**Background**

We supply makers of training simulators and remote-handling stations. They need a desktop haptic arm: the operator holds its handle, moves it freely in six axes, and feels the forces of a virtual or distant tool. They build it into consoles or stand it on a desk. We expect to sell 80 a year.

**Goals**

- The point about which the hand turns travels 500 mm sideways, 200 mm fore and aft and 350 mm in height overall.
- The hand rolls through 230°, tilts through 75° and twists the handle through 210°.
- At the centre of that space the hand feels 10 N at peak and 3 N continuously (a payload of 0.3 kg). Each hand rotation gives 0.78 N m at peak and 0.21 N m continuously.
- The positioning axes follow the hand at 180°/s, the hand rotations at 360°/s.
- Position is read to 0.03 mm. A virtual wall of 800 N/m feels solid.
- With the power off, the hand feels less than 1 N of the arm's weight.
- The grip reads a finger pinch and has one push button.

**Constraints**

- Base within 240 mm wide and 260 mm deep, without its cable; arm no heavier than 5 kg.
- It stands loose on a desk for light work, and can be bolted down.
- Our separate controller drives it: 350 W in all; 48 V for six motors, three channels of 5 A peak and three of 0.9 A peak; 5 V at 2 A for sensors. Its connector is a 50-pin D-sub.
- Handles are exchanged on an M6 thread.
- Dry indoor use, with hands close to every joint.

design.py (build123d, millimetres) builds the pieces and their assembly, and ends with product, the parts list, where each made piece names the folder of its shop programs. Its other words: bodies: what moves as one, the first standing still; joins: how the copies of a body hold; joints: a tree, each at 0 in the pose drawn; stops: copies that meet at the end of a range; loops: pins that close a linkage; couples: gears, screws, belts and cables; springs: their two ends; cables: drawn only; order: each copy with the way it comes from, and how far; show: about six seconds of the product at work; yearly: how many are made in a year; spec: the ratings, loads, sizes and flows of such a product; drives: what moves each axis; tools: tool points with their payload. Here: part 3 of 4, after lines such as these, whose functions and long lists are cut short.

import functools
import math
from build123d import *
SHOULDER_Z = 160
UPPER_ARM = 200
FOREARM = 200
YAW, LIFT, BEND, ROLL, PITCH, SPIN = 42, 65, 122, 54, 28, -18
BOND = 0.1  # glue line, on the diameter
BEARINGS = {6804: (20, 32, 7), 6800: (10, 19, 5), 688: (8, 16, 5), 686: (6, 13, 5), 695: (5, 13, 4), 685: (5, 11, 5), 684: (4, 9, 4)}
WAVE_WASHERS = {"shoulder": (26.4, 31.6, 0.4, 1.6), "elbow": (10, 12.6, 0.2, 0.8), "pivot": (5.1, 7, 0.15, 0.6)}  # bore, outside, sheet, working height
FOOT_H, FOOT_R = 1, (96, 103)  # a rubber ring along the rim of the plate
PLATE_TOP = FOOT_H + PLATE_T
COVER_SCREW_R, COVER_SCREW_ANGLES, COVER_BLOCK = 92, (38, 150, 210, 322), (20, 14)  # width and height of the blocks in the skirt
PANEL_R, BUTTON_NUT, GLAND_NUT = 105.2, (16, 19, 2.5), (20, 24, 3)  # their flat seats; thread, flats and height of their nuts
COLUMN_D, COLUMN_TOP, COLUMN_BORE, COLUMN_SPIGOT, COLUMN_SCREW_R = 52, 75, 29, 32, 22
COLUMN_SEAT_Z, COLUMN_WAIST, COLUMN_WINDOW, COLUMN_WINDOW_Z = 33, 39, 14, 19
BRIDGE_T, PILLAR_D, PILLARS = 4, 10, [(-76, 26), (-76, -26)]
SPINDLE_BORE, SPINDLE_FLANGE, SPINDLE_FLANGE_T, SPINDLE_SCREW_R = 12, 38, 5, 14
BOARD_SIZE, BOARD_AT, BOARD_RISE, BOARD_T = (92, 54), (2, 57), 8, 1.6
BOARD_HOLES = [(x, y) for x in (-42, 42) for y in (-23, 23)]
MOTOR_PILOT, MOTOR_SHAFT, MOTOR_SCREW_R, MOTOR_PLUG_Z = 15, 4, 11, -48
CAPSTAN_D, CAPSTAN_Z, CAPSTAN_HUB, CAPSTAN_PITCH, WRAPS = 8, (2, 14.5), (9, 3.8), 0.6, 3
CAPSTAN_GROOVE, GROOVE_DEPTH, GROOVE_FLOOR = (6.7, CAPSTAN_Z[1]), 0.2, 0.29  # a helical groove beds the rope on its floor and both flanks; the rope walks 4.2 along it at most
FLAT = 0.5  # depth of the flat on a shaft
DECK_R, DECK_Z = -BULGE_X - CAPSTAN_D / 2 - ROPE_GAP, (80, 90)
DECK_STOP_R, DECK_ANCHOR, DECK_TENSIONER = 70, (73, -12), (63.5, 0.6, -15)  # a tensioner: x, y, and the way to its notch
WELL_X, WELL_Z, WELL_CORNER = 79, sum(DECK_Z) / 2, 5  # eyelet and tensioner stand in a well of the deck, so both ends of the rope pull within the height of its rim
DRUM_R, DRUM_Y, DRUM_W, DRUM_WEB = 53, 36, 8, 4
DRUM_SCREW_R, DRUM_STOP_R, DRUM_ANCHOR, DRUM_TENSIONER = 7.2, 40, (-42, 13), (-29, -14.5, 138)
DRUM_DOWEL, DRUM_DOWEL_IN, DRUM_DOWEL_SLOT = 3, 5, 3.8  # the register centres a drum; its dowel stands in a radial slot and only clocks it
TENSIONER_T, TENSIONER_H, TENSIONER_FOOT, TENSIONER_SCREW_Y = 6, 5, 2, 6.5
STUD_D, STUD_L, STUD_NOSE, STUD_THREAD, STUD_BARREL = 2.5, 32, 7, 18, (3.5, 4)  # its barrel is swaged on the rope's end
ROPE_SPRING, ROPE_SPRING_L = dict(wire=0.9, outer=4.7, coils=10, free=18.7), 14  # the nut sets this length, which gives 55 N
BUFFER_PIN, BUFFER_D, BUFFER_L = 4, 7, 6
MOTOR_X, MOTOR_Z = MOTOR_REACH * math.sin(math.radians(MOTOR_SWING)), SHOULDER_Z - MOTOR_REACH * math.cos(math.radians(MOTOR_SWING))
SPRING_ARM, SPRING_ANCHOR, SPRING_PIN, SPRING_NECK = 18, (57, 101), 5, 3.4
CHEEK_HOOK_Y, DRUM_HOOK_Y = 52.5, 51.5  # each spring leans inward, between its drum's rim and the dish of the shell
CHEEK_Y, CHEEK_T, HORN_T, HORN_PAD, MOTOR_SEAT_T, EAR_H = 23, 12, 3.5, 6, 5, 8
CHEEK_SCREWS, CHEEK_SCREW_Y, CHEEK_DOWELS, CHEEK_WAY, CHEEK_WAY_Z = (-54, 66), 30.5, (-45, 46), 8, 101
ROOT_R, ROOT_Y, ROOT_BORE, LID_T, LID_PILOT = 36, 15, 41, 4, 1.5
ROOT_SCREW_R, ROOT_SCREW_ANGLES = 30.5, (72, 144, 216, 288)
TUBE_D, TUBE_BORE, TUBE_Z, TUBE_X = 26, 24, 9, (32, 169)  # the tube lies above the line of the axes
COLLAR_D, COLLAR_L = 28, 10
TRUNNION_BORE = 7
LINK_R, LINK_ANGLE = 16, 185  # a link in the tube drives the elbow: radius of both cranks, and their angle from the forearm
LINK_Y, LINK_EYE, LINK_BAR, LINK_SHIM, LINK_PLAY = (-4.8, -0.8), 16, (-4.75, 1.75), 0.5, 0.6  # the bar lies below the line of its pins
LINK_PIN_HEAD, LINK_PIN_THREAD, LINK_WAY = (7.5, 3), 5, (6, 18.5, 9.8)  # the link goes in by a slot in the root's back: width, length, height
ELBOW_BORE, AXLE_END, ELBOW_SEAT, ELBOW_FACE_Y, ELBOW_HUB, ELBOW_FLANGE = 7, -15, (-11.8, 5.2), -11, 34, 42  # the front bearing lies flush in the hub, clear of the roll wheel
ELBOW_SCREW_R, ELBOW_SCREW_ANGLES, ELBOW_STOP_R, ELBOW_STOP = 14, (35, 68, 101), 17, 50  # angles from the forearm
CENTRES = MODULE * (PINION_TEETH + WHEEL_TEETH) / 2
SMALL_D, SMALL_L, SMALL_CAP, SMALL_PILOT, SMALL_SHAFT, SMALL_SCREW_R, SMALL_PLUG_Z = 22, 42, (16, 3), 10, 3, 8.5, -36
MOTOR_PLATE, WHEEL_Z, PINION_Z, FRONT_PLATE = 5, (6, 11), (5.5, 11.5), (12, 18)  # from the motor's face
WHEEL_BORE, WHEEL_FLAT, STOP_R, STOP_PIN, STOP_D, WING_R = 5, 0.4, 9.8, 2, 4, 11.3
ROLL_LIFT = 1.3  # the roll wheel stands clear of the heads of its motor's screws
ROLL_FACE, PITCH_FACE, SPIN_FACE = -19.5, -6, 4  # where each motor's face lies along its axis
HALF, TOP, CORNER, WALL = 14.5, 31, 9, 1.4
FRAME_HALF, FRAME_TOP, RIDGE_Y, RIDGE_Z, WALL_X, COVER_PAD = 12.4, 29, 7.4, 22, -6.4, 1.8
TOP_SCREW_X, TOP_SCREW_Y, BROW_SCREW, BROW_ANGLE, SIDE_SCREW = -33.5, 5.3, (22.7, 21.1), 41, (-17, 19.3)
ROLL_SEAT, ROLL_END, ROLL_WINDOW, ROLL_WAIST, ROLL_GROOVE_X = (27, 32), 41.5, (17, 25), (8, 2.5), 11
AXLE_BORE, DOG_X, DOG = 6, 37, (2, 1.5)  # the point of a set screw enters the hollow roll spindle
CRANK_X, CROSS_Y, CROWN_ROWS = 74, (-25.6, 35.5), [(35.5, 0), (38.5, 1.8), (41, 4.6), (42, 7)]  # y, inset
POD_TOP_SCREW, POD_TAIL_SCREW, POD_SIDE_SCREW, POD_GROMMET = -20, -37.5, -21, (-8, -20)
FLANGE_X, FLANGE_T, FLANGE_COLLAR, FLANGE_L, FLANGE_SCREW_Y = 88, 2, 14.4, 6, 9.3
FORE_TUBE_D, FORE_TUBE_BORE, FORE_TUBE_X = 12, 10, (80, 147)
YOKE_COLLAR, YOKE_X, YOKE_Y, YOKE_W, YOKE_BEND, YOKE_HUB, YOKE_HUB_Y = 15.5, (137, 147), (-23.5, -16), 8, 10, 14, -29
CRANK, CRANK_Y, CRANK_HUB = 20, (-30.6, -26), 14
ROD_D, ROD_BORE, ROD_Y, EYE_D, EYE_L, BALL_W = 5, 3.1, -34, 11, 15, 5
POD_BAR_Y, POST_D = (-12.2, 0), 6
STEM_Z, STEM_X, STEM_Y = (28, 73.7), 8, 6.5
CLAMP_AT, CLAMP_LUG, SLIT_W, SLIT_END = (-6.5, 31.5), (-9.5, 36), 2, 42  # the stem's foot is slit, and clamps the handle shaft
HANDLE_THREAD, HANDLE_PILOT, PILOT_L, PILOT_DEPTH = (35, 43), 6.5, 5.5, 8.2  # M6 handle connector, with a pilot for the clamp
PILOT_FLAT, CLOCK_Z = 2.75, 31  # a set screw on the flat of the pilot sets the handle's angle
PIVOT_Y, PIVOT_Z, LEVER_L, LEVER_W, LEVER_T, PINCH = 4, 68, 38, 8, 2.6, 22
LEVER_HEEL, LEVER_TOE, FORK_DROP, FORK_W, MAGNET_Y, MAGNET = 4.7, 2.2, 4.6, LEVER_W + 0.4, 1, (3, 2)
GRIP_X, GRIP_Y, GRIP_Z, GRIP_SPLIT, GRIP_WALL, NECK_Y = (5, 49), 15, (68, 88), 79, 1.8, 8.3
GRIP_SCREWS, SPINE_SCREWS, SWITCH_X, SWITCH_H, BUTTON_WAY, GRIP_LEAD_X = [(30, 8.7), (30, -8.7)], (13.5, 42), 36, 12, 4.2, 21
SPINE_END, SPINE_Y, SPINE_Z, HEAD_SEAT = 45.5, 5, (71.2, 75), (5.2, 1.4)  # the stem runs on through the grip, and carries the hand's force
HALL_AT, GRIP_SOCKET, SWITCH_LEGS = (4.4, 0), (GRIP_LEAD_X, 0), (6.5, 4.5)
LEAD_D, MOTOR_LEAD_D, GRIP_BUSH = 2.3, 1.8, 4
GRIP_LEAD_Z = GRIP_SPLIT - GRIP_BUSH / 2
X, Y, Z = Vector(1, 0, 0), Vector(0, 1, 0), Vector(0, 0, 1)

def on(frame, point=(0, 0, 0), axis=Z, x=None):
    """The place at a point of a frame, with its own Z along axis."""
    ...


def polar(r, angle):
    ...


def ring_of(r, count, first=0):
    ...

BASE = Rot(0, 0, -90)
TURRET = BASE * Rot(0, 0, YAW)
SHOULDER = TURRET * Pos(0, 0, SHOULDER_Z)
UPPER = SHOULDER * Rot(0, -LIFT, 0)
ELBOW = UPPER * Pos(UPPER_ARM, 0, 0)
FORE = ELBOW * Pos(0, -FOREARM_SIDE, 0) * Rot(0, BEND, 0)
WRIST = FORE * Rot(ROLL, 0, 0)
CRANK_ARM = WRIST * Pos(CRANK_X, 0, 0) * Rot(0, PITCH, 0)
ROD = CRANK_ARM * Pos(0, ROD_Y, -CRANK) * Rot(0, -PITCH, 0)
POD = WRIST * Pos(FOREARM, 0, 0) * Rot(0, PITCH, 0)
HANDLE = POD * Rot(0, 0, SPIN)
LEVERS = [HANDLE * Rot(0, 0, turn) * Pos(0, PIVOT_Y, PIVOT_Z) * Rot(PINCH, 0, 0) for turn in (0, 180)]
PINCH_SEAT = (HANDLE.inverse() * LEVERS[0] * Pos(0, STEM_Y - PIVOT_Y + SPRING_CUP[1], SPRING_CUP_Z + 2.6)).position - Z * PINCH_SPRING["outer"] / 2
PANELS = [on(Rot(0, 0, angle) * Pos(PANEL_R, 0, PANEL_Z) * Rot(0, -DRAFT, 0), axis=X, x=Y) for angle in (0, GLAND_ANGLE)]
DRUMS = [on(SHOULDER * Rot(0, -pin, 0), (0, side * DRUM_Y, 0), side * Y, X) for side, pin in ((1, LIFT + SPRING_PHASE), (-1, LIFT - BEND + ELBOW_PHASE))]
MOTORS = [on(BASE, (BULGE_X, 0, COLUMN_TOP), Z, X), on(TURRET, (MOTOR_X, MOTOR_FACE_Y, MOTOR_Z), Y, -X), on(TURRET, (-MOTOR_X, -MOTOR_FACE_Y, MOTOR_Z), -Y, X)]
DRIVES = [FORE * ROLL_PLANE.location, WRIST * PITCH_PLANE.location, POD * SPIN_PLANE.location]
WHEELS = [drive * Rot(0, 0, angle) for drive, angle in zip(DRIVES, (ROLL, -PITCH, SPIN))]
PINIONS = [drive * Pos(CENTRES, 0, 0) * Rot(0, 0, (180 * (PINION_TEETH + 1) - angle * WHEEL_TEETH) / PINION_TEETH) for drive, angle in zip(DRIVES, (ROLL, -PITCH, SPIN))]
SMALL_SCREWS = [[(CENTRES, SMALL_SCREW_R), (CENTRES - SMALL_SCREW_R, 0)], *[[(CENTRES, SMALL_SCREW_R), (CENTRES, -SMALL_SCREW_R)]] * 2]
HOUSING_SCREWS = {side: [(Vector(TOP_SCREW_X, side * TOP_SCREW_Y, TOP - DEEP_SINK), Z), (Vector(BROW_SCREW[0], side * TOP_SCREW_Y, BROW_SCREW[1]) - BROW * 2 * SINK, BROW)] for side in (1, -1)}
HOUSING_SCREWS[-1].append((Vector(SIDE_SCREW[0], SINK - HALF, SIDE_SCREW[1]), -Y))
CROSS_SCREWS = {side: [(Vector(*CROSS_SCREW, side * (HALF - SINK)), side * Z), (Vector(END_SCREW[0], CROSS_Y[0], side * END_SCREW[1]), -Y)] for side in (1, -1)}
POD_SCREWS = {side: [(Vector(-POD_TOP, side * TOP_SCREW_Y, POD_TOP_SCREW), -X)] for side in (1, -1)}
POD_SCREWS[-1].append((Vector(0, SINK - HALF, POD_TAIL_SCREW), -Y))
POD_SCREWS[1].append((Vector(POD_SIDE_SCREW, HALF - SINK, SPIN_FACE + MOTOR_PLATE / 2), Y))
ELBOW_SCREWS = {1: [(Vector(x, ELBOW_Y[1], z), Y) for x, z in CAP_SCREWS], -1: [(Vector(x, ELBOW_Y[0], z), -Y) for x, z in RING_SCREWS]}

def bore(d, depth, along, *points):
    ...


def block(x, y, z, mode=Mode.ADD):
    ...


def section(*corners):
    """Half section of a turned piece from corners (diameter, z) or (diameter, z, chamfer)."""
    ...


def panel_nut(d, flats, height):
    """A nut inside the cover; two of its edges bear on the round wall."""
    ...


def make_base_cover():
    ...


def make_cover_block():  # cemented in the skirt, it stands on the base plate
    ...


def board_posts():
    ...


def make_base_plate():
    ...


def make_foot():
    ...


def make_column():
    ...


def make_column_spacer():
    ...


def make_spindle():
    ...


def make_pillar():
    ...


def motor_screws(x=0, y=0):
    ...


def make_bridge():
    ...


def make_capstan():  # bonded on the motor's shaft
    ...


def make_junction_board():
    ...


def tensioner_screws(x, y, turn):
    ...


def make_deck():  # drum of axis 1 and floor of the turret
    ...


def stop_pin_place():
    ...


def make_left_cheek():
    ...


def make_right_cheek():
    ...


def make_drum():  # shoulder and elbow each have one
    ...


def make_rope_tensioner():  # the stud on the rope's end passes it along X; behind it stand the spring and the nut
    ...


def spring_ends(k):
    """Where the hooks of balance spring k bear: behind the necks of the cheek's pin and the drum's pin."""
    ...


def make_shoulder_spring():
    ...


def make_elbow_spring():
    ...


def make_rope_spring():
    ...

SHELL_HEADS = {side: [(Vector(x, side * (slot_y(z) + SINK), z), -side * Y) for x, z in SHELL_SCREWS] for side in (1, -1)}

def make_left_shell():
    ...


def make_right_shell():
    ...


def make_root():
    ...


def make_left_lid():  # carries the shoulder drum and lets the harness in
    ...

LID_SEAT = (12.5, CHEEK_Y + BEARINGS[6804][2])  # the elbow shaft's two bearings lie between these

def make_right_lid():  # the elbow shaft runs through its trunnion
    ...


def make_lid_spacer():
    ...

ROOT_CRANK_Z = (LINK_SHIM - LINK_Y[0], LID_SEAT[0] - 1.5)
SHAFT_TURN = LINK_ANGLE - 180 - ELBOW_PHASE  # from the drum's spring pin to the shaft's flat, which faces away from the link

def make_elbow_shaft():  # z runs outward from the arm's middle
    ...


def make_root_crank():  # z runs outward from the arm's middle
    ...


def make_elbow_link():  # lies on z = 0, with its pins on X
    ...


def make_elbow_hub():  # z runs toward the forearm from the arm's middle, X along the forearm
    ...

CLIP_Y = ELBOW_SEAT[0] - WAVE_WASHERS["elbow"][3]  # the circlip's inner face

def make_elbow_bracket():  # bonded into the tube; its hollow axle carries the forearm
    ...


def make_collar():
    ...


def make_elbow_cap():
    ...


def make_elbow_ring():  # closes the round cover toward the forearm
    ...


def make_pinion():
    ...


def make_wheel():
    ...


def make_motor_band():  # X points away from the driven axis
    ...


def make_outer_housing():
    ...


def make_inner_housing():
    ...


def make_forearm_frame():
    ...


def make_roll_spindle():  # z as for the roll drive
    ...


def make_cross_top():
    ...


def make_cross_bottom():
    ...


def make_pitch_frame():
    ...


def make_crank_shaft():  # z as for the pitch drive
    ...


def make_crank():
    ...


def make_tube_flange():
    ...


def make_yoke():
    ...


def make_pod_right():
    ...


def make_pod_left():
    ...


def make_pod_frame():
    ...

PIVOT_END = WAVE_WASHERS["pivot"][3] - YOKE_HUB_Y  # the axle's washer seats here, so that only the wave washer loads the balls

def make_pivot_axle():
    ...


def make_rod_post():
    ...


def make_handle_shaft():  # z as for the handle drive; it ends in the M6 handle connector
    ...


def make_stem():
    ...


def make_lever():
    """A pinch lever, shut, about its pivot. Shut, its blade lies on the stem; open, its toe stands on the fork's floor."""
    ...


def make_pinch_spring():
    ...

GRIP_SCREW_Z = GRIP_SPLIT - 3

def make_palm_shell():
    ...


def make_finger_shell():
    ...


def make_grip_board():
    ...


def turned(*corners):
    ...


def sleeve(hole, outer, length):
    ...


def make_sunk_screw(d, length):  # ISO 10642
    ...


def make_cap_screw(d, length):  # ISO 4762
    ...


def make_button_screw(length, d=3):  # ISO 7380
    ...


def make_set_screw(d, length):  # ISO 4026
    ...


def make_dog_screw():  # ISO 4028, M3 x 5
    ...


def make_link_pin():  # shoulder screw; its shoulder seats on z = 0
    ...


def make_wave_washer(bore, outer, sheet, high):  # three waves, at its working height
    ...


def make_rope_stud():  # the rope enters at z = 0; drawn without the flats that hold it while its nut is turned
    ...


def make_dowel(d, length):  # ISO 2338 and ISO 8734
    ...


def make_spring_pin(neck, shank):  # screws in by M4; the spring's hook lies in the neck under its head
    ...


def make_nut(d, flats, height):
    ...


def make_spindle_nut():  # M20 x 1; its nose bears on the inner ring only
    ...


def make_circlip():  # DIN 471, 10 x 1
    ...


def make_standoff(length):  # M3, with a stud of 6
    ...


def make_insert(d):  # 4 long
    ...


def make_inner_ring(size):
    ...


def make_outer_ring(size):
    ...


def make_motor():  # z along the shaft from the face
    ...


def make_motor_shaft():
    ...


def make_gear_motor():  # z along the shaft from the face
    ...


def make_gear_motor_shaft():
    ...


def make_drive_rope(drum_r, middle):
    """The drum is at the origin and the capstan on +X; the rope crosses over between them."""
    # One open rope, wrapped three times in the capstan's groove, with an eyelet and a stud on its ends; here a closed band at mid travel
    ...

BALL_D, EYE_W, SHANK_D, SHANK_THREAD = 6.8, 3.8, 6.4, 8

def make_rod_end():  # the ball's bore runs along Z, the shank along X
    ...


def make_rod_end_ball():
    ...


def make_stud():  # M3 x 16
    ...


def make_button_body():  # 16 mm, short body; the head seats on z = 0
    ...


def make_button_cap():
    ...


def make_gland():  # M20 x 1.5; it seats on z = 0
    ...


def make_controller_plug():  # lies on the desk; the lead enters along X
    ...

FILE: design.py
def make_bush(hole, wall, leads):  # its flanges hold the wall below z = 0, and its bore grips the leads
    with BuildPart() as bush:
        revolve(section((0, -wall - 1), (hole + 1.6, -wall - 1, 0.3), (hole + 1.6, -wall), (hole, -wall), (hole, 0), (hole + 1.6, 0), (hole + 1.6, 1, 0.5), (0, 1)), Axis.Z)
        with GridLocations(LEAD_D + 0.1, 0, leads, 1):
            Cylinder(LEAD_D / 2, 10, mode=Mode.SUBTRACT)
    return bush.part


def make_liner(hole, length):  # thin nylon sleeve that keeps the harness off a bore; its flange lies on z = 0
    return turned((hole - 0.6, -length), (hole - BOND, -length), (hole - BOND, 0), (hole + 1.6, 0), (hole + 1.6, 0.5, 0.2), (hole - 0.6, 0.5, 0.2))


def make_line_plug():  # Molex PicoBlade 51021 in 51047, 4 ways, mated; the leads enter along X
    with BuildPart() as plug:
        block((-5, 3.5), (-4, 4), (0, 4))
        block((3.5, 5), (-3.4, 3.4), (0.4, 3.6))
    return plug.part


def make_tube_bush():  # closes the forearm tube and grips the lead
    return turned((LEAD_D, -5), (FORE_TUBE_BORE, -5, 0.5), (FORE_TUBE_BORE, 0), (FORE_TUBE_D - 0.5, 0), (FORE_TUBE_D - 0.5, 1, 0.4), (LEAD_D + 1.5, 1), (LEAD_D, 0))


def make_switch_body():  # 6 x 6 tactile switch; the board's top lies on z = 0
    with BuildPart() as body:
        block((-3, 3), (-3, 3), (0, 3.5))
        bore(3.7, 1.3, -Z, (0, 0, 3.5))
        with Locations((0, 0, -1)):
            with GridLocations(*SWITCH_LEGS, 2, 2):
                Box(0.6, 0.6, 4.5)
    return body.part


def make_switch_button():
    return turned((0, 2.6), (3.5, 2.6), (3.5, SWITCH_H, 0.2), (0, SWITCH_H))


# ================================================================ assembly
LEFT, RIGHT = on(UPPER, axis=Y, x=X), on(UPPER, axis=-Y, x=X)  # Z outward from the upper arm's middle
ELBOW_DRIVE = DRUMS[1] * Pos(0, 0, -DRUM_Y) * Rot(0, 0, SHAFT_TURN)
HUB = on(ELBOW * Rot(0, BEND, 0), axis=-Y, x=X)
LINK = RIGHT * Pos(*polar(LINK_R, LINK_ANGLE - BEND), -LINK_Y[1])
LINK_BEARINGS = [LINK, LINK * Pos(UPPER_ARM, 0, 0)]
LINK_PINS = [on(LINK_BEARINGS[0], (0, 0, BEARINGS[695][2] + LINK_SHIM), -Z), LINK_BEARINGS[1] * Pos(0, 0, -LINK_SHIM)]
PIVOT = on(POD, axis=-Y, x=X)
ROD_LENGTH = FOREARM - CRANK_X
ROD_ENDS = [on(ROD, axis=-Y, x=X), on(ROD, (ROD_LENGTH, 0, 0), -Y, -X)]
BUTTON, GLAND = (BASE * panel for panel in PANELS)
PLUG = BASE * Pos(-150, 100, 0) * Rot(0, 0, 195)
BOARD = BASE * Pos(*BOARD_AT, PLATE_TOP + BOARD_RISE)
GRIP_BOARD = on(HANDLE, (0, 0, GRIP_SPLIT + BOARD_T), -Z, X)
SWITCH = GRIP_BOARD * Pos(SWITCH_X, 0, BOARD_T)
ANCHORS = [TURRET * Pos(*DECK_ANCHOR, WELL_Z)] + [drum * Pos(*DRUM_ANCHOR, DRUM_WEB) for drum in DRUMS]
TENSIONERS = [frame * Pos(x, y, z) * Rot(0, 0, turn) for frame, (x, y, turn), z in zip((TURRET, *DRUMS), (DECK_TENSIONER, DRUM_TENSIONER, DRUM_TENSIONER), (WELL_Z, DRUM_WEB, DRUM_WEB))]
ROPE_SEATS = [on(place, (-TENSIONER_T / 2, 0, TENSIONER_H / 2), -X, Y) for place in TENSIONERS]  # Z away from the rope
ROPES = [BASE * Rot(0, 0, 180)] + [on(SHOULDER, (0, side * DRUM_Y, 0), side * Y, (side * MOTOR_X, 0, MOTOR_Z - SHOULDER_Z)) for side in (1, -1)]
BIG_STOPS = [BASE * Pos(-DECK_STOP_R, 0, COLUMN_TOP + BRIDGE_T), on(TURRET, (stop_pin_place()[0], CHEEK_Y + CHEEK_T, stop_pin_place()[1]), Y),
             on(HUB, (*polar(ELBOW_STOP_R, ELBOW_STOP), -ELBOW_SEAT[1]), -Z)]
SMALL_STOPS = [on(WHEELS[0], (-STOP_R, 0, WHEEL_Z[0] + ROLL_LIFT), -Z), *[w * Pos(-STOP_R, 0, WHEEL_Z[1]) for w in WHEELS[1:]]]
ROPE_Z = sum(CAPSTAN_GROOVE) / 2 + COLUMN_TOP, DRUM_W / 2 + 0.1  # middle of the wraps: on the deck, and on a drum
MAIN_BEARINGS = [BASE * Pos(0, 0, COLUMN_SEAT_Z), BASE * Pos(0, 0, COLUMN_TOP - BEARINGS[6804][2]), LEFT * Pos(0, 0, CHEEK_Y), RIGHT * Pos(0, 0, CHEEK_Y)]
SHAFT_BEARINGS = [RIGHT * Pos(0, 0, z) for z in (LID_SEAT[0], LID_SEAT[1] - BEARINGS[688][2])]
ELBOW_BEARINGS = [HUB * Pos(0, 0, z) for z in (-ELBOW_SEAT[1], -ELBOW_SEAT[0] - BEARINGS[6800][2])] + [on(FORE, (ROLL_SEAT[0], 0, 0), X)]
REAR_BEARINGS = [drive * Pos(0, 0, MOTOR_PLATE - BEARINGS[684][2]) for drive in DRIVES]
FRONT_BEARINGS = [drive * Pos(0, 0, FRONT_PLATE[1] - BEARINGS[686][2]) for drive in DRIVES[1:]]
YOKE_BEARINGS = [PIVOT * Pos(0, 0, z) for z in (-YOKE_Y[1], -YOKE_HUB_Y - BEARINGS[685][2])]
GEAR_MOTORS = [drive * Pos(CENTRES, 0, 0) * Rot(0, 0, turn) for drive, turn in zip(DRIVES, (0, 0, 90))]
LINE_PLUG = on(POD, (0, POD_BAR_Y[1], -10), Y, Z)
HEADS = [on(frame, head, out) for frame, table in ((FORE, HOUSING_SCREWS), (WRIST, CROSS_SCREWS), (POD, POD_SCREWS), (ELBOW, ELBOW_SCREWS)) for side in (1, -1) for head, out in table[side]]
OVER_MOTORS = (0, 2, 9, 11)
SHORT_SCREWS, COVER_SCREWS, RING_SCREW_PLACES = [HEADS[k] for k in OVER_MOTORS], [head for k, head in enumerate(HEADS[:-2]) if k not in OVER_MOTORS], HEADS[-2:]


def spring_place(k):
    fixed, moving = spring_ends(k)
    return Plane(fixed, z_dir=moving - fixed).location


if __name__ == "__main__":
    insert, grip_insert, standoff, pillar, capstan, drum = make_insert(3), make_insert(2.5), make_standoff(BOARD_RISE), make_pillar(), make_capstan(), make_drum()
    motor, motor_shaft, gear_motor, gear_motor_shaft = make_motor(), make_motor_shaft(), make_gear_motor(), make_gear_motor_shaft()
    pinion, wheel, lever, rod_end, rod_end_ball, stud = make_pinion(), make_wheel(), make_lever(), make_rod_end(), make_rod_end_ball(), make_stud()

    tensioner, rope_stud, rope_spring, rope_nut = make_rope_tensioner(), make_rope_stud(), make_rope_spring(), make_nut(STUD_D, 5, 2)
    link_pin, link_shim, cover_block = make_link_pin(), sleeve(BEARINGS[695][0], 7, LINK_SHIM), make_cover_block()
    washer, big_buffer, small_buffer = sleeve(3.2, 7, 0.5), sleeve(BUFFER_PIN, BUFFER_D, BUFFER_L), sleeve(STOP_PIN, STOP_D, 5)
    band, drum_pin, cheek_pin = make_motor_band(), make_spring_pin(DRUM_HOOK_Y - DRUM_Y - DRUM_WEB, DRUM_WEB), make_spring_pin(CHEEK_HOOK_Y - CHEEK_Y - CHEEK_T, 8)
    assembly = Compound(children=[
        BASE * Pos(0, 0, FOOT_H) * make_base_plate(),  # Base plate-1
        BASE * make_foot(),  # Foot-1
        BASE * make_column(),  # Column-1
        on(BASE, (COLUMN_D / 2, 0, COLUMN_WINDOW_Z), X) * make_liner(COLUMN_WINDOW, 13.5),  # Column liner-1
        *[BASE * Pos(*p, PLATE_TOP) * pillar for p in PILLARS],  # Pillar
        *[on(BASE, (*p, FOOT_H), -Z) * make_sunk_screw(4, 12) for p in ring_of(COLUMN_SCREW_R, 4, 45) + PILLARS],  # Plate screw
        *[place * make_outer_ring(6804) for place in MAIN_BEARINGS],  # Main bearing outer
        *[place * make_inner_ring(6804) for place in MAIN_BEARINGS],  # Main bearing inner
        BASE * Pos(0, 0, COLUMN_SEAT_Z + BEARINGS[6804][2]) * make_column_spacer(),  # Column spacer-1
        BASE * Pos(0, 0, COLUMN_TOP) * make_bridge(),  # Bridge-1
        *[BASE * Pos(*p, COLUMN_TOP + BRIDGE_T) * make_sunk_screw(3, 10) for p in ring_of(COLUMN_SCREW_R, 4, 45)],  # Bridge screw
        *[BASE * Pos(*p, COLUMN_TOP + BRIDGE_T) * make_sunk_screw(4, 12) for p in PILLARS],  # Pillar screw
        *[place * motor for place in MOTORS],  # Motor
        *[place * motor_shaft for place in MOTORS],  # Motor shaft
        *[place * capstan for place in MOTORS],  # Capstan
        *[on(place, (MOTOR_SHAFT / 2 - FLAT + 3, 0, CAPSTAN_Z[0] + CAPSTAN_HUB[1] / 2), X) * make_set_screw(2, 3) for place in MOTORS],  # Capstan screw, thread lock
        *[place * Pos(*p, t) * make_sunk_screw(3, 8) for place, t in zip(MOTORS, (BRIDGE_T, MOTOR_SEAT_T, MOTOR_SEAT_T)) for p in motor_screws()],  # Motor screw, thread lock
        *[place * Pos(0, 0, -BUFFER_L) * make_dowel(BUFFER_PIN, 2 * BUFFER_L) for place in BIG_STOPS],  # Stop pin
        *[place * big_buffer for place in BIG_STOPS],  # Buffer
        *[BASE * Pos(*p, PLATE_TOP) * standoff for p in board_posts()],  # Standoff
        BOARD * make_junction_board(),  # Junction board-1
        *[BOARD * Pos(*p, BOARD_T) * make_button_screw(6) for p in BOARD_HOLES],  # Board screw
        BASE * make_base_cover(),  # Base cover-1
        *[BASE * Rot(0, 0, a) * Pos(0, 0, PLATE_TOP) * cover_block for a in COVER_SCREW_ANGLES],  # Cover block
        *[on(BASE, (*polar(COVER_SCREW_R, a), PLATE_TOP), -Z) * insert for a in COVER_SCREW_ANGLES],  # Insert
        *[on(BASE, (*polar(COVER_SCREW_R, a), FOOT_H), -Z) * make_sunk_screw(3, 10) for a in COVER_SCREW_ANGLES],  # Base cover screw
        BUTTON * make_button_body(),  # Button body-1
        BUTTON * make_button_cap(),  # Button cap-1
        BUTTON * panel_nut(*BUTTON_NUT),  # Button nut-1
        GLAND * make_gland(),  # Cable gland-1
        GLAND * panel_nut(*GLAND_NUT),  # Gland nut-1
        PLUG * make_controller_plug(),  # Controller plug-1

        TURRET * make_spindle(),  # Spindle-1
        TURRET * Pos(0, 0, COLUMN_SEAT_Z) * make_spindle_nut(),  # Spindle nut, thread lock-1
        TURRET * make_deck(),  # Deck-1
        TURRET * Pos(0, 0, DECK_Z[1]) * make_liner(SPINDLE_BORE, 63),  # Spindle liner-1
        on(TURRET, (0, CHEEK_Y, CHEEK_WAY_Z), -Y) * make_liner(CHEEK_WAY, CHEEK_T + 0.5),  # Cheek liner-1
        *[TURRET * Pos(*p, DECK_Z[1]) * make_sunk_screw(3, 10) for p in ring_of(SPINDLE_SCREW_R, 4, 45)],  # Deck screw
        *[TURRET * Pos(x, s * (CHEEK_Y + CHEEK_T / 2), DECK_Z[1] - 9) * make_dowel(4, 14) for x in CHEEK_DOWELS for s in (1, -1)],  # Cheek dowel
        TURRET * make_left_cheek(),  # Left cheek-1
        TURRET * make_right_cheek(),  # Right cheek-1
        MAIN_BEARINGS[3] * Pos(0, 0, BEARINGS[6804][2]) * make_wave_washer(*WAVE_WASHERS["shoulder"]),  # Shoulder wave washer-1
        *[TURRET * Pos(x, s * CHEEK_SCREW_Y, DECK_Z[1] + EAR_H) * make_cap_screw(4, 16) for x in CHEEK_SCREWS for s in (1, -1)],  # Cheek screw
        ROPES[0] * make_drive_rope(DECK_R, ROPE_Z[0]),  # Turret rope-1
        *[place * make_drive_rope(DRUM_R, ROPE_Z[1]) for place in ROPES[1:]],  # Drum rope
        *[place * washer for place in ANCHORS],  # Rope eyelet
        *[place * Pos(0, 0, 0.5) * make_button_screw(4) for place in ANCHORS],  # Anchor screw
        *[place * tensioner for place in TENSIONERS],  # Rope tensioner
        *[place * Pos(*p, TENSIONER_FOOT) * make_button_screw(6) for place in TENSIONERS for p in tensioner_screws(0, 0, 0)],  # Tensioner screw
        *[place * Pos(0, 0, -TENSIONER_T - STUD_NOSE) * rope_stud for place in ROPE_SEATS],  # Rope stud
        *[place * rope_spring for place in ROPE_SEATS],  # Rope spring
        *[place * Pos(0, 0, ROPE_SPRING_L) * Rot(0, 0, 30) * rope_nut for place in ROPE_SEATS],  # Rope nut, thread lock
        *[place * drum for place in DRUMS],  # Drum
        *[place * Pos(*p, DRUM_WEB) * make_cap_screw(3, 8) for place in DRUMS for p in ring_of(DRUM_SCREW_R, 3)],  # Drum screw, thread lock
        *[place * Pos(-DRUM_SCREW_R, 0, 1 - DRUM_DOWEL_IN) * make_dowel(DRUM_DOWEL, 8) for place in DRUMS],  # Drum dowel
        *[place * Pos(SPRING_ARM, 0, DRUM_WEB) * drum_pin for place in DRUMS],  # Drum pin, thread lock
        *[on(TURRET, (SPRING_ANCHOR[0], s * (CHEEK_Y + CHEEK_T), SPRING_ANCHOR[1]), s * Y) * cheek_pin for s in (1, -1)],  # Cheek pin, thread lock
        spring_place(0) * make_shoulder_spring(),  # Shoulder spring-1
        spring_place(1) * make_elbow_spring(),  # Elbow spring-1
        TURRET * make_left_shell(),  # Left shell-1
        TURRET * make_right_shell(),  # Right shell-1
        *[on(TURRET, head, out) * make_sunk_screw(2.5, 6) for s in (1, -1) for head, out in SHELL_HEADS[s]],  # Shell screw

        UPPER * make_root(),  # Root-1
        on(UPPER, (TUBE_X[0], 0, TUBE_Z), X) * sleeve(TUBE_BORE, TUBE_D, TUBE_X[1] - TUBE_X[0]),  # Upper arm tube-1
        on(UPPER, (TUBE_X[1] - COLLAR_L, 0, TUBE_Z), X) * make_collar(),  # Collar-1
        DRUMS[0] * Pos(0, 0, DRUM_WEB) * make_liner(TRUNNION_BORE, 25),  # Trunnion liner-1
        LEFT * make_left_lid(),  # Left lid-1
        RIGHT * make_right_lid(),  # Right lid-1
        *[side * Pos(*polar(ROOT_SCREW_R, a), ROOT_Y + LID_T) * make_sunk_screw(3, 10) for side in (LEFT, RIGHT) for a in ROOT_SCREW_ANGLES],  # Lid screw
        *[place * make_outer_ring(688) for place in SHAFT_BEARINGS],  # Shaft bearing outer
        *[place * make_inner_ring(688) for place in SHAFT_BEARINGS],  # Shaft bearing inner
        SHAFT_BEARINGS[0] * Pos(0, 0, BEARINGS[688][2]) * make_lid_spacer(),  # Lid spacer-1
        ELBOW_DRIVE * make_elbow_shaft(),  # Elbow shaft-1
        ELBOW_DRIVE * make_root_crank(),  # Root crank-1
        on(ELBOW_DRIVE, (BEARINGS[688][0] / 2 - FLAT + 6, 0, sum(ROOT_CRANK_Z) / 2), X) * make_set_screw(3, 6),  # Crank set screw, thread lock-1
        LINK * make_elbow_link(),  # Elbow link-1
        *[place * make_outer_ring(695) for place in LINK_BEARINGS],  # Link bearing outer
        *[place * make_inner_ring(695) for place in LINK_BEARINGS],  # Link bearing inner
        *[place * link_shim for place in LINK_PINS],  # Link shim
        *[place * link_pin for place in LINK_PINS],  # Link pin, thread lock
        ELBOW * make_elbow_bracket(),  # Elbow bracket-1
        on(ELBOW, (0, AXLE_END, 0), -Y) * make_liner(ELBOW_BORE, 18),  # Axle liner-1
        ELBOW * make_elbow_cap(),  # Elbow cap-1
        ELBOW * make_elbow_ring(),  # Elbow ring-1
        HUB * make_elbow_hub(),  # Elbow hub-1
        *[place * make_outer_ring(6800) for place in ELBOW_BEARINGS],  # Arm bearing outer
        *[place * make_inner_ring(6800) for place in ELBOW_BEARINGS],  # Arm bearing inner
        on(ELBOW, (0, ELBOW_SEAT[0], 0), -Y, X) * make_wave_washer(*WAVE_WASHERS["elbow"]),  # Elbow wave washer-1
        on(ELBOW, (0, CLIP_Y, 0), -Y, X) * make_circlip(),  # Circlip-1
        *[place * Pos(0, 0, -5) * make_dowel(STOP_PIN, 10) for place in SMALL_STOPS],  # Small stop pin
        *[place * small_buffer for place in SMALL_STOPS],  # Small buffer

        FORE * make_forearm_frame(),  # Forearm frame-1
        *[on(FORE, (x, RIDGE_Y, z), -Y) * make_button_screw(12) for x, z in (polar(ELBOW_SCREW_R, a) for a in ELBOW_SCREW_ANGLES)],  # Forearm screw
        FORE * make_inner_housing(),  # Inner housing-1
        FORE * make_outer_housing(),  # Outer housing-1
        *[place * make_sunk_screw(2, 5) for place in COVER_SCREWS],  # Cover screw
        *[place * make_sunk_screw(2, 4) for place in SHORT_SCREWS],  # Short cover screw
        *[place * make_sunk_screw(2, 6) for place in RING_SCREW_PLACES],  # Ring screw
        *[place * gear_motor for place in GEAR_MOTORS],  # Gear motor
        *[place * gear_motor_shaft for place in PINIONS],  # Gear motor shaft
        *[DRIVES[0] * Pos(*p, MOTOR_PLATE) * make_cap_screw(2, 8) for p in SMALL_SCREWS[0]],  # Roll motor screw, thread lock
        *[drive * Pos(*p, MOTOR_PLATE) * make_sunk_screw(2, 8) for drive, screws in zip(DRIVES[1:], SMALL_SCREWS[1:]) for p in screws],  # Gear motor screw, thread lock
        *[DRIVES[k] * Pos(CENTRES, 0, z) * band for k, z in ((0, TOP_SCREW_X - ROLL_FACE), (2, POD_TOP_SCREW - SPIN_FACE))],  # Motor band
        *[place * pinion for place in PINIONS],  # Pinion
        *[place * Pos(0, 0, lift) * wheel for place, lift in zip(WHEELS, (ROLL_LIFT, 0, 0))],  # Wheel
        *[place * make_outer_ring(684) for place in REAR_BEARINGS],  # Rear bearing outer
        *[place * make_inner_ring(684) for place in REAR_BEARINGS],  # Rear bearing inner
        *[place * make_outer_ring(686) for place in FRONT_BEARINGS],  # Front bearing outer
        *[place * make_inner_ring(686) for place in FRONT_BEARINGS],  # Front bearing inner
        WHEELS[0] * make_roll_spindle(),  # Roll spindle-1

        WRIST * make_pitch_frame(),  # Pitch frame-1
        on(WRIST, (DOG_X, 0, 8.5), Z) * make_dog_screw(),  # Dog screw, thread lock-1
        WRIST * make_cross_top(),  # Cross top-1
        WRIST * make_cross_bottom(),  # Cross bottom-1
        WHEELS[1] * make_crank_shaft(),  # Crank shaft-1
        CRANK_ARM * make_crank(),  # Crank-1
        on(CRANK_ARM, (-6.5, sum(CRANK_Y) / 2, 0), -X) * make_set_screw(3, 4),  # Set screw, thread lock-1
        on(WRIST, (FORE_TUBE_X[0], 0, 0), X) * sleeve(FORE_TUBE_BORE, FORE_TUBE_D, FORE_TUBE_X[1] - FORE_TUBE_X[0]),  # Forearm tube-1
        on(WRIST, (FLANGE_X, 0, 0), X, Y) * make_tube_flange(),  # Tube flange-1
        *[on(WRIST, (FLANGE_X + FLANGE_T, s * FLANGE_SCREW_Y, 0), X) * make_cap_screw(2, 6) for s in (1, -1)],  # Flange screw
        WRIST * make_yoke(),  # Yoke-1
        on(WRIST, (FORE_TUBE_X[1], 0, 0), X) * make_tube_bush(),  # Tube bush-1
        *[place * make_outer_ring(685) for place in YOKE_BEARINGS],  # Yoke bearing outer
        *[place * make_inner_ring(685) for place in YOKE_BEARINGS],  # Yoke bearing inner
        on(ROD, (EYE_L, 0, 0), X) * sleeve(ROD_BORE, ROD_D, ROD_LENGTH - 2 * EYE_L),  # Push rod-1
        *[place * rod_end for place in ROD_ENDS],  # Rod end
        *[place * rod_end_ball for place in ROD_ENDS],  # Rod end ball
        *[on(place, (EYE_L + 9, 0, 0), X) * stud for place in ROD_ENDS],  # Rod stud, thread lock
        *[place * Pos(0, 0, BALL_W / 2) * make_button_screw(10) for place in ROD_ENDS],  # Rod screw, thread lock

        POD * make_pod_frame(),  # Pod frame-1
        PIVOT * make_pivot_axle(),  # Pivot axle-1
        PIVOT * Pos(0, 0, -YOKE_HUB_Y) * make_wave_washer(*WAVE_WASHERS["pivot"]),  # Pivot wave washer-1
        PIVOT * Pos(0, 0, PIVOT_END) * washer,  # Axle washer-1
        PIVOT * Pos(0, 0, PIVOT_END + 0.5) * make_button_screw(6),  # Axle screw, thread lock-1
        PIVOT * Pos(0, -CRANK, 0) * make_rod_post(),  # Rod post-1
        POD * make_pod_left(),  # Pod left-1
        POD * make_pod_right(),  # Pod right-1
        on(POD, (POD_GROMMET[0], HALF, POD_GROMMET[1]), Y, Z) * make_bush(7, WALL, 2),  # Pod bush-1
        LINE_PLUG * make_line_plug(),  # Line plug-1
        WHEELS[2] * make_handle_shaft(),  # Handle shaft-1

        HANDLE * make_stem(),  # Stem-1
        on(HANDLE, (CLAMP_AT[0], -STEM_Y, CLAMP_AT[1]), -Y) * make_cap_screw(2.5, 12),  # Clamp screw-1
        on(HANDLE, (PILOT_FLAT + 3, 0, CLOCK_Z), X) * make_set_screw(3, 3),  # Stem set screw-1
        *[place * lever for place in LEVERS],  # Lever
        *[on(HANDLE, (-STEM_X, s * PIVOT_Y, PIVOT_Z), X) * make_dowel(STOP_PIN, 2 * STEM_X) for s in (1, -1)],  # Lever pin
        *[on(place, (0, MAGNET_Y, LEVER_HEEL), -Z) * make_dowel(*MAGNET) for place in LEVERS],  # Magnet
        on(HANDLE, (0, -PINCH_SEAT.Y, PINCH_SEAT.Z), Y) * make_pinch_spring(),  # Pinch spring-1
        HANDLE * make_finger_shell(),  # Finger shell-1
        on(HANDLE, (GRIP_LEAD_X, GRIP_Y, GRIP_LEAD_Z), Y) * make_bush(GRIP_BUSH, GRIP_WALL, 1),  # Grip bush-1
        *[on(HANDLE, (x, 0, GRIP_Z[0] + HEAD_SEAT[1]), -Z) * make_button_screw(5, 2.5) for x in SPINE_SCREWS],  # Spine screw, thread lock
        GRIP_BOARD * make_grip_board(),  # Grip board-1
        SWITCH * make_switch_body(),  # Grip switch-1
        SWITCH * make_switch_button(),  # Grip button-1
        HANDLE * make_palm_shell(),  # Palm shell-1
        *[on(HANDLE, (*p, GRIP_SPLIT + BOARD_T), -Z) * grip_insert for p in GRIP_SCREWS],  # Grip insert
        *[on(HANDLE, (*p, GRIP_SCREW_Z), -Z) * make_button_screw(8, 2.5) for p in GRIP_SCREWS],  # Grip screw
    ])


# ================================================================ product
def at(frame, *point):
    return [round(v, 3) for v in (frame * Pos(*point or (0, 0, 0))).position]


def way(frame, vector):
    return [round(v, 5) for v in (frame * Pos(vector)).position - frame.position]


def copies(name, *numbers):
    """copies("Insert", 4) gives Insert-1 to Insert-4; copies("Insert", 2, 3) gives Insert-2 and Insert-3."""
    first, last = (1, *numbers)[-2:]
    return [f"{name}-{k}" for k in range(first, last + 1)]


def ones(*names):
    return [name if name[-1].isdigit() or name[0] == "@" else name + "-1" for name in names]


def made(name, material, finish, **more):
    return {name: {"folder": name.lower().replace(" ", "_"), "material": material, "finish": finish, **more}}


def standard(size, *names, **more):
    return {name: {"bought": size, **more} for name in names}


def bought(name, sold_as, material, finish, grams, **more):
    return {name: {"bought": sold_as, "material": material, "finish": finish, "grams": grams, **more}}


def thread(d, pitch, start, end, male=False):
    return {"male": male, "d": d, "pitch": pitch, "from": list(start), "to": list(end)}


def hinge(name, parent, child, frame, axis, limits=None, pose=0, **more):
    joint = {"name": name, "type": "hinge", "on": parent, "moves": child, "at": at(frame), "axis": way(frame, axis), **more}
    return joint | {"range": [limits[0] - pose, limits[1] - pose]} if limits else joint


def put(names, frame=None, vector=Z, travel=30):
    step = {"put": ones(*names) if isinstance(names, list) else ones(names)}
    return step | {"from": way(frame, vector), "travel": travel} if frame else step


def bearing(kind, k):
    return [f"{kind} bearing outer-{k}", f"{kind} bearing inner-{k}"]


def group(name, *steps):
    return {"group": name, "steps": list(steps)}


def wound(name):
    return {"put": ones(name), "in_place": "wound"}


def lead(d, *legs, finish="black rubber"):
    """A cable through legs (body, frame, points)."""
    return {"d": d, "finish": finish, "through": [[body, at(frame, *p)] for body, frame, *points in legs for p in points]}


ALLOY, STRONG_ALLOY, STEEL, STAINLESS = "aluminium 6061-T6", "aluminium 7075-T6", "alloy steel 42CrMo4", "stainless steel 303"
GREY, BLACK, MATT, SATIN, CARBON = "#c4c4c0 paint", "#0c0c0d paint", "#1b1b1c plastic", "#b9b2a0 satin anodised aluminium", "#29292b plastic"
DARK, BRIGHT = "#202022 anodised", "stainless steel"
MOTOR = "coreless DC servo motor 30 mm, 48 V 60 W, 0.085 N m, with encoder of 4096 counts and index"
GEAR_MOTOR = "coreless DC planetary gear motor 22 mm, 48 V 10 W, 11:1, low backlash, 0.064 N m, with encoder of 4096 counts and index"
PUSH_BUTTON = "panel push button 16 mm, short body, momentary, green lamp 5 V"
TACT_SWITCH = "tactile switch 6 x 6 x 12, through-hole, 3.5 N"
ROD_END = "miniature female rod end M3, bore 3, head 11"
ROPE = "stainless wire rope 0.5, 7 x 49, pre-stretched and proof-loaded"

PIECES = {
    **made("Base plate", ALLOY, "aluminium"), **made("Foot", "rubber NBR", "black rubber"), **made("Base cover", "ABS", BLACK), **made("Cover block", "ABS", "black plastic"),
    **made("Column", ALLOY, "aluminium"), **made("Column spacer", ALLOY, "aluminium"),
    **made("Pillar", ALLOY, "aluminium"), **made("Bridge", ALLOY, "aluminium"), **made("Junction board", "FR4", "green"),
    **made("Capstan", STRONG_ALLOY, "grey anodised"),
    **made("Spindle", STAINLESS, "stainless steel", threads=[thread(20, 1, (0, 0, COLUMN_SEAT_Z - 5), (0, 0, COLUMN_SEAT_Z + 0.5), male=True)]),
    **made("Deck", ALLOY, "aluminium"), **made("Left cheek", ALLOY, "aluminium"), **made("Right cheek", ALLOY, "aluminium"),
    **made("Drum", ALLOY, "aluminium"), **made("Rope tensioner", ALLOY, "aluminium"), **made("Rope spring", "spring steel", "steel"),
    **made("Shoulder spring", "spring steel", "steel"), **made("Elbow spring", "spring steel", "steel"), **made("Left shell", "ABS", GREY), **made("Right shell", "ABS", GREY),
    **made("Root", ALLOY, DARK), **made("Left lid", ALLOY, DARK), **made("Right lid", ALLOY, DARK),
    **made("Lid spacer", ALLOY, "aluminium"), **made("Elbow shaft", STAINLESS, "stainless steel"), **made("Root crank", STRONG_ALLOY, "aluminium"), **made("Collar", ALLOY, SATIN),
    **made("Elbow bracket", ALLOY, "aluminium"), **made("Elbow hub", STRONG_ALLOY, "aluminium"), **made("Elbow link", STRONG_ALLOY, "aluminium"),
    **made("Elbow cap", "resin", GREY), **made("Elbow ring", "resin", GREY),
    **made("Forearm frame", ALLOY, "aluminium"), **made("Inner housing", "resin", GREY), **made("Outer housing", "resin", GREY),
    **made("Motor band", ALLOY, "aluminium"), **made("Pinion", STEEL, "steel"), **made("Wheel", STEEL, "steel"), **made("Roll spindle", STAINLESS, "stainless steel"),
    **made("Pitch frame", ALLOY, "aluminium"), **made("Cross top", "resin", GREY), **made("Cross bottom", "resin", GREY), **made("Crank shaft", STAINLESS, "stainless steel"),
    **made("Crank", ALLOY, SATIN), **made("Tube flange", ALLOY, SATIN), **made("Yoke", ALLOY, SATIN),
    **made("Pod frame", ALLOY, "aluminium"), **made("Pivot axle", STEEL, "blackened steel"), **made("Rod post", STAINLESS, "stainless steel"),
    **made("Pod left", "resin", GREY), **made("Pod right", "resin", GREY),
    **made("Handle shaft", STAINLESS, "stainless steel", threads=[thread(6, 1, (0, 0, HANDLE_THREAD[0] - SPIN_FACE), (0, 0, HANDLE_THREAD[1] - SPIN_FACE), male=True)]),
    **made("Stem", ALLOY, DARK, threads=[thread(6, 1, (0, 0, STEM_Z[0] + PILOT_DEPTH), (0, 0, HANDLE_THREAD[1] + 2))]),
    **made("Lever", STRONG_ALLOY, DARK), **made("Pinch spring", "spring steel", "steel"), **made("Finger shell", "resin", MATT),
    **made("Palm shell", "resin", MATT), **made("Grip board", "FR4", "green"),

    **standard("ISO10642 M4x12", "Plate screw", "Pillar screw"), **standard("ISO10642 M3x10", "Bridge screw", "Base cover screw", "Deck screw", "Lid screw"),
    **standard("ISO10642 M3x8", "Motor screw, thread lock"), **standard("ISO10642 M2.5x6", "Shell screw", finish=BRIGHT), **standard("ISO7380 M2.5x5", "Spine screw, thread lock"),
    **standard("ISO10642 M2x4", "Short cover screw", finish=BRIGHT), **standard("ISO10642 M2x5", "Cover screw", finish=BRIGHT), **standard("ISO10642 M2x6", "Ring screw", finish=BRIGHT), **standard("ISO10642 M2x8", "Gear motor screw, thread lock"),
    **standard("ISO4762 M4x16", "Cheek screw"), **standard("ISO4762 M3x8", "Drum screw, thread lock"), **standard("ISO4762 M2x6", "Flange screw", finish=BRIGHT), **standard("ISO4762 M2x8", "Roll motor screw, thread lock"),
    **standard("ISO7380 M3x4", "Anchor screw"), **standard("ISO7380 M3x6", "Board screw", "Tensioner screw", "Axle screw, thread lock", finish=BRIGHT),
    **standard("ISO7380 M3x10", "Rod screw, thread lock", finish=BRIGHT), **standard("ISO7380 M3x12", "Forearm screw"),
    **standard("ISO4026 M2x3", "Capstan screw, thread lock"), **standard("ISO4026 M3x6", "Crank set screw, thread lock"), **standard("ISO4026 M3x4", "Set screw, thread lock"), **standard("ISO4026 M3x3", "Stem set screw"),
    **standard("ISO4762 M2.5x12", "Clamp screw"), **standard("ISO7380 M2.5x8", "Grip screw"),
    **standard("ISO4032 M2.5", "Rope nut, thread lock"), **standard("ISO7089 M3", "Axle washer"), **standard("ROD M3x16", "Rod stud, thread lock"),
    **standard("ISO2338 4x14", "Cheek dowel"), **standard("ISO2338 2x16", "Lever pin"),
    **{name: {"bought": f"hardened dowel pin {d} m6 x {length}, steel, ISO 8734", "material": "hardened steel, 60 HRC", "finish": "ground steel", "grams": grams}
       for name, d, length, grams in (("Stop pin", 4, 12, 1.2), ("Small stop pin", 2, 10, 0.25), ("Drum dowel", 3, 8, 0.44))},
    **standard("INSERT M3x4", "Insert"), **standard("INSERT M2.5x4", "Grip insert"), **standard("MAGNET 3x2", "Magnet"),
    **{f"{kind} bearing {ring}": {"bought": f"BEARING {size}"} for kind, size in (("Main", 6804), ("Shaft", 688), ("Link", 695), ("Arm", 6800), ("Rear", 684), ("Front", 686), ("Yoke", 685)) for ring in ("outer", "inner")},

    **bought("Motor", MOTOR, "steel", "black paint", 257, threads=[thread(3, 0.5, (*p, 0), (*p, -6)) for p in motor_screws()]),
    **bought("Motor shaft", MOTOR, "steel", "steel", 3.3),
    **bought("Gear motor", GEAR_MOTOR, "steel", "steel", 74, threads=[thread(2, 0.4, (*p, 0), (*p, -4)) for p in ring_of(SMALL_SCREW_R, 4)]),
    **bought("Gear motor shaft", GEAR_MOTOR, "steel", "steel", 1.2),
    **bought("Turret rope", ROPE + ", for the deck", STAINLESS, "stainless steel", 0.9, flexible=True),
    **bought("Drum rope", ROPE + ", for a drum", STAINLESS, "stainless steel", 0.6, flexible=True),
    **bought("Rope eyelet", "crimp eyelet M3 for wire rope", STAINLESS, "stainless steel", 0.12),  # drawn without its barrel
    **bought("Rope stud", "swage stud M2.5 x 32 for 0.5 wire rope", STAINLESS, "stainless steel", 1.1, threads=[thread(STUD_D, 0.45, (0, 0, STUD_L - STUD_THREAD), (0, 0, STUD_L), male=True)]),
    **bought("Link pin, thread lock", "precision shoulder screw 5 x 4.5, M4 x 5, low head, 12.9", "alloy steel 12.9", "blackened steel", 2, threads=[thread(4, 0.7, (0, 0, 0), (0, 0, -LINK_PIN_THREAD), male=True)]),
    **bought("Link shim", "bearing shim ring 5 x 7 x 0.5", "steel", "steel", 0.07),

    **bought("Dog screw, thread lock", "set screw with dog point M3 x 5, ISO 4028", "alloy steel 12.9", "blackened steel", 0.2, threads=[thread(3, 0.5, (0, 0, 0), (0, 0, DOG[1] - 5), male=True)]),
    **bought("Shoulder wave washer", "wave spring washer for bearing 6201, 31.6 x 26.4 x 0.4, 50 N", "spring steel", "bright steel", 0.74, flexible=True),
    **bought("Elbow wave washer", "wave spring washer for bearing 624, 12.6 x 10 x 0.2, 15 N", "spring steel", "bright steel", 0.07, flexible=True),
    **bought("Pivot wave washer", "wave spring washer 5.1 x 7 x 0.15, for 5 mm shaft, 10 N", "spring steel", "bright steel", 0.02, flexible=True),
    **bought("Drum pin, thread lock", "headed spring anchor post M4 x 4, 14 high", "steel", "zinc steel", 3.2, threads=[thread(4, 0.7, (0, 0, 0), (0, 0, -DRUM_WEB), male=True)]),
    **bought("Cheek pin, thread lock", "headed spring anchor post M4 x 8, 20 high", "steel", "zinc steel", 4.4, threads=[thread(4, 0.7, (0, 0, 0), (0, 0, -8), male=True)]),
    **bought("Buffer", "polyurethane sleeve 4 x 7 x 6, 90 Shore A", "TPU", "black rubber", 0.2), **bought("Small buffer", "polyurethane sleeve 2 x 4 x 5, 90 Shore A", "TPU", "black rubber", 0.1),
    **bought("Spindle nut, thread lock", "slotted round lock nut M20 x 1, 26 x 4", "steel", "blackened steel", 6, threads=[thread(20, 1, (0, 0, 0), (0, 0, -4))]),
    **bought("Circlip", "shaft circlip DIN 471 10 x 1, groove 9.6 x 1.1", "spring steel", "blackened steel", 0.4),
    **bought("Standoff", "brass board pillar M3, 8 high, with stud", "brass", "brass", 1.8,
             threads=[thread(3, 0.5, (0, 0, 0), (0, 0, -6), male=True), thread(3, 0.5, (0, 0, BOARD_RISE), (0, 0, BOARD_RISE - 6))]),
    **bought("Button body", PUSH_BUTTON, "pa6", "black plastic", 7, threads=[thread(16, 1, (0, 0, 0), (0, 0, -12), male=True)]),
    **bought("Button cap", PUSH_BUTTON, "pc", "#12a043 plastic", 1),
    **bought("Button nut", "panel nut M16 x 1", "brass", "nickel", 2.4, threads=[thread(16, 1, (0, 0, 0), (0, 0, 2.5))]),
    **bought("Cable gland", "nylon gland M20 x 1.5 for a 10 mm cable", "pa6", "black plastic", 13, threads=[thread(20, 1.5, (0, 0, 0), (0, 0, -9), male=True)]),
    **bought("Gland nut", "gland nut M20 x 1.5", "brass", "nickel", 4.6, threads=[thread(20, 1.5, (0, 0, 0), (0, 0, 3))]),
    **bought("Controller plug", "D-sub plug, 50 pins, 5 A, with hood", "abs", "black plastic", 45),
    **bought("Upper arm tube", "roll-wrapped carbon fibre tube 26 x 24, cut to 137", "carbon fibre", CARBON, 17),
    **bought("Forearm tube", "roll-wrapped carbon fibre tube 12 x 10, cut to 67", "carbon fibre", "#48484a plastic", 3.6),
    **bought("Push rod", "pultruded carbon fibre tube 5 x 3.1, cut to 96", "carbon fibre", CARBON, 1.8),
    **bought("Rod end", ROD_END, "steel", "nickel", 3.5, threads=[thread(3, 0.5, (EYE_L, 0, 0), (EYE_L - SHANK_THREAD, 0, 0))]), **bought("Rod end ball", ROD_END, "bearing steel", "chrome", 0.9),
    **bought("Tube bush", "rubber cable bush for a 10 mm bore", "rubber", "black rubber", 0.5),
    **bought("Pod bush", "rubber strain relief grommet for a 7 mm hole and two 2.3 mm leads", "rubber", "black rubber", 0.2),
    **bought("Grip bush", "rubber strain relief grommet for a 4 mm hole and a 2.3 mm lead", "rubber", "black rubber", 0.1),
    **{name: {"bought": f"flanged nylon cable sleeve for a {hole} mm bore", "material": "pa6", "finish": "white plastic"}
       for name, hole in (("Column liner", COLUMN_WINDOW), ("Spindle liner", SPINDLE_BORE), ("Cheek liner", CHEEK_WAY), ("Trunnion liner", TRUNNION_BORE), ("Axle liner", ELBOW_BORE))},
    **bought("Line plug", "Molex PicoBlade wire-to-wire plug and receptacle, 4 ways, 1 A, keyed", "pa6", "white plastic", 0.3),
    **bought("Grip switch", TACT_SWITCH, "pa6", "black plastic", 0.25), **bought("Grip button", TACT_SWITCH, "pom", "black plastic", 0.13),
}


def rope_ends(k):
    return [*[f"{name}-{k}" for name in ("Rope eyelet", "Anchor screw", "Rope tensioner", "Rope stud", "Rope spring", "Rope nut, thread lock")], *copies("Tensioner screw", 2 * k - 1, 2 * k)]


BODIES = {
    "base": ["Base plate-1"],
    "turret": [*ones("Spindle", "Spindle nut, thread lock", "Deck", "Left cheek", "Right cheek", "Shoulder wave washer", "Left shell", "Right shell", "Stop pin-2", "Buffer-2",
                     "Shoulder spring", "Elbow spring", "Spindle liner", "Cheek liner"), *rope_ends(1),
               *copies("Main bearing inner", 2), *copies("Main bearing outer", 3, 4), *copies("Deck screw", 4), *copies("Cheek dowel", 4), *copies("Cheek screw", 4), *copies("Motor", 2, 3),
               *copies("Motor screw, thread lock", 5, 12), *copies("Drum rope", 2), *copies("Cheek pin, thread lock", 2), *copies("Shell screw", 4)],
    **{f"{name} rotor": [f"Motor shaft-{k}", f"Capstan-{k}", f"Capstan screw, thread lock-{k}"] for k, name in enumerate(("turret", "shoulder", "elbow"), 1)},
    "upper arm": [*ones("Root", "Upper arm tube", "Collar", "Left lid", "Right lid", "Lid spacer", "Elbow bracket", "Elbow cap", "Elbow ring",
                        "Elbow wave washer", "Circlip", "Trunnion liner", "Axle liner", "Drum", "Drum dowel", "Drum pin, thread lock"), *rope_ends(2),
                  *copies("Main bearing inner", 3, 4), *copies("Lid screw", 8), *copies("Shaft bearing outer", 2), *copies("Arm bearing inner", 2), *copies("Drum screw, thread lock", 3),
                  *copies("Cover screw", 10, 11), *copies("Ring screw", 2)],
    "elbow drum": [*ones("Elbow shaft", "Root crank", "Crank set screw, thread lock", "Link pin, thread lock", "Link shim", "Link bearing inner", "Drum-2", "Drum dowel-2", "Drum pin, thread lock-2"), *rope_ends(3),
                   *copies("Shaft bearing inner", 2), *copies("Drum screw, thread lock", 4, 6)],
    "elbow link": ["Elbow link-1", *copies("Link bearing outer", 2)],
    "forearm": [*ones("Forearm frame", "Elbow hub", "Link pin, thread lock-2", "Link shim-2", "Link bearing inner-2", "Stop pin-3", "Buffer-3", "Inner housing", "Outer housing", "Gear motor", "Rear bearing outer"),
                *copies("Arm bearing outer", 3), *copies("Forearm screw", 3), *copies("Cover screw", 3), *copies("Short cover screw", 2), *copies("Roll motor screw, thread lock", 2), "Motor band-1"],
    **{f"{name} pinion": [f"Gear motor shaft-{k}", f"Pinion-{k}"] for k, name in enumerate(("roll", "pitch", "handle"), 1)},
    "roll link": [*ones("Pitch frame", "Roll spindle", "Wheel", "Small stop pin", "Small buffer", "Rear bearing inner", "Arm bearing inner-3", "Dog screw, thread lock", "Cross top", "Cross bottom", "Gear motor-2",
                        "Rear bearing outer-2", "Front bearing outer", "Forearm tube", "Tube flange", "Yoke", "Tube bush"),
                  *copies("Cover screw", 4, 7), *copies("Gear motor screw, thread lock", 2), *copies("Flange screw", 2), *copies("Yoke bearing outer", 2)],
    "crank": ones("Crank", "Crank shaft", "Wheel-2", "Small stop pin-2", "Small buffer-2", "Rear bearing inner-2", "Front bearing inner", "Set screw, thread lock", "Rod end ball", "Rod screw, thread lock"),
    "push rod": ["Push rod-1", *copies("Rod end", 2), *copies("Rod stud, thread lock", 2)],
    "pod": [*ones("Pod frame", "Pivot axle", "Pivot wave washer", "Axle washer", "Axle screw, thread lock", "Rod post", "Rod end ball-2", "Rod screw, thread lock-2", "Pod left", "Pod right", "Pod bush", "Gear motor-3",
                  "Rear bearing outer-3", "Front bearing outer-2", "Line plug", "Motor band-2"),
            *copies("Yoke bearing inner", 2), *copies("Cover screw", 8, 9), *copies("Short cover screw", 3, 4), *copies("Gear motor screw, thread lock", 3, 4)],
    "handle": [*ones("Stem", "Handle shaft", "Wheel-3", "Small stop pin-3", "Small buffer-3", "Rear bearing inner-3", "Front bearing inner-2", "Clamp screw", "Stem set screw", "Pinch spring", "Finger shell", "Grip bush",
                     "Palm shell", "Grip board", "Grip switch"),
               *copies("Lever pin", 2), *copies("Spine screw, thread lock", 2), *copies("Grip insert", 2), *copies("Grip screw", 2)],
    "finger lever": ["Lever-1", "Magnet-1"], "thumb lever": ["Lever-2", "Magnet-2"], "grip button": ["Grip button-1"], "base button": ["Button cap-1"],
}


def joined(how, holder, *names):
    return [[name, *ones(holder), how] for name in ones(*names)]


JOINS = [
    *joined("glue", "Base plate", "Foot"),
    *joined("glue", "Base cover", *copies("Cover block", 4)), *[[f"Insert-{k}", f"Cover block-{k}", "press"] for k in (1, 2, 3, 4)],  # the knurled inserts go in hot
    *joined("press", "Bridge", "Stop pin"), *joined("press", "Left cheek", "Stop pin-2"), *joined("press", "Elbow hub", "Stop pin-3"), *joined("press", "Deck", *copies("Cheek dowel", 4)),
    *joined("press", "Left lid", "Drum dowel"), *joined("press", "Elbow shaft", "Drum dowel-2"), *joined("press", "Stem", *copies("Lever pin", 2)),
    *[[f"Small stop pin-{k}", f"Wheel-{k}", "press"] for k in (1, 2, 3)],
    *joined("press", "Pod frame", "Pivot axle", "Rod post"),

    # Outer rings in N7 seats; those of the column are clamped by the bridge, and the right cheek's floats on its wave washer
    *joined("press", "Left cheek", "Main bearing outer-3"), *joined("press", "Elbow hub", *copies("Arm bearing outer", 2)), *joined("press", "Yoke", *copies("Yoke bearing outer", 2)),
    *joined("press", "Forearm frame", "Rear bearing outer"), *joined("press", "Pitch frame", "Rear bearing outer-2"), *joined("press", "Pod frame", "Rear bearing outer-3"),
    # Outer rings that locate a shaft or the link both ways are set in retaining compound
    *joined("glue", "Right lid", *copies("Shaft bearing outer", 2)), *joined("glue", "Elbow link", *copies("Link bearing outer", 2)),
    *joined("glue", "Forearm frame", "Arm bearing outer-3"), *joined("glue", "Pitch frame", "Front bearing outer"), *joined("glue", "Pod frame", "Front bearing outer-2"),
    # Inner rings slide on, and retaining compound sets while a nut, a wave washer or a weight of 1 kg preloads the pair
    *joined("glue", "Spindle", *copies("Main bearing inner", 2)), *joined("glue", "Left lid", "Main bearing inner-3"), *joined("glue", "Right lid", "Main bearing inner-4"),
    *joined("glue", "Elbow shaft", *copies("Shaft bearing inner", 2)), *joined("glue", "Elbow bracket", *copies("Arm bearing inner", 2)), *joined("glue", "Roll spindle", "Rear bearing inner", "Arm bearing inner-3"),
    *joined("glue", "Crank shaft", "Rear bearing inner-2", "Front bearing inner"), *joined("glue", "Pivot axle", *copies("Yoke bearing inner", 2)),
    *joined("glue", "Handle shaft", "Rear bearing inner-3", "Front bearing inner-2"), *[[f"Link bearing inner-{k}", f"Link pin, thread lock-{k}", "glue"] for k in (1, 2)],
    # Sleeves and a bush that are stretched on, or squeezed in; drawn at its fitted size
    *[[f"{a}-{k}", f"{b}-{k}", "press"] for a, b in (("Buffer", "Stop pin"), ("Small buffer", "Small stop pin")) for k in (1, 2, 3)], *joined("press", "Forearm tube", "Tube bush"),
    *joined("snap", "Elbow bracket", "Circlip"), *joined("snap", "Pod left", "Pod bush"),

    # Retaining compound, beside a flat or a dog point, wherever a hub carries a reversing torque
    *[[f"{hub}-{k}", f"{shaft}-{k}", "glue"] for hub, shaft in (("Capstan", "Motor shaft"), ("Pinion", "Gear motor shaft")) for k in (1, 2, 3)],
    *joined("glue", "Elbow shaft", "Root crank"), *joined("glue", "Crank shaft", "Crank"), *joined("glue", "Roll spindle", "Pitch frame"),
    *joined("glue", "Roll spindle", "Wheel"), *joined("glue", "Crank shaft", "Wheel-2"), *joined("glue", "Handle shaft", "Wheel-3"),  # a feeler holds each wheel on its shoulder meanwhile
    # Epoxy; the tubes cure on a jig plate, whose pins stand in the bearing seats and so set each link's length and twist
    *joined("glue", "Upper arm tube", "Root", "Collar", "Elbow bracket"), *joined("glue", "Forearm tube", "Tube flange", "Yoke"), *joined("glue", "Push rod", *copies("Rod stud, thread lock", 2)),
    *joined("glue", "Gear motor", "Motor band"), *joined("glue", "Gear motor-3", "Motor band-2"), *joined("glue", "Lever", "Magnet"), *joined("glue", "Lever-2", "Magnet-2"),
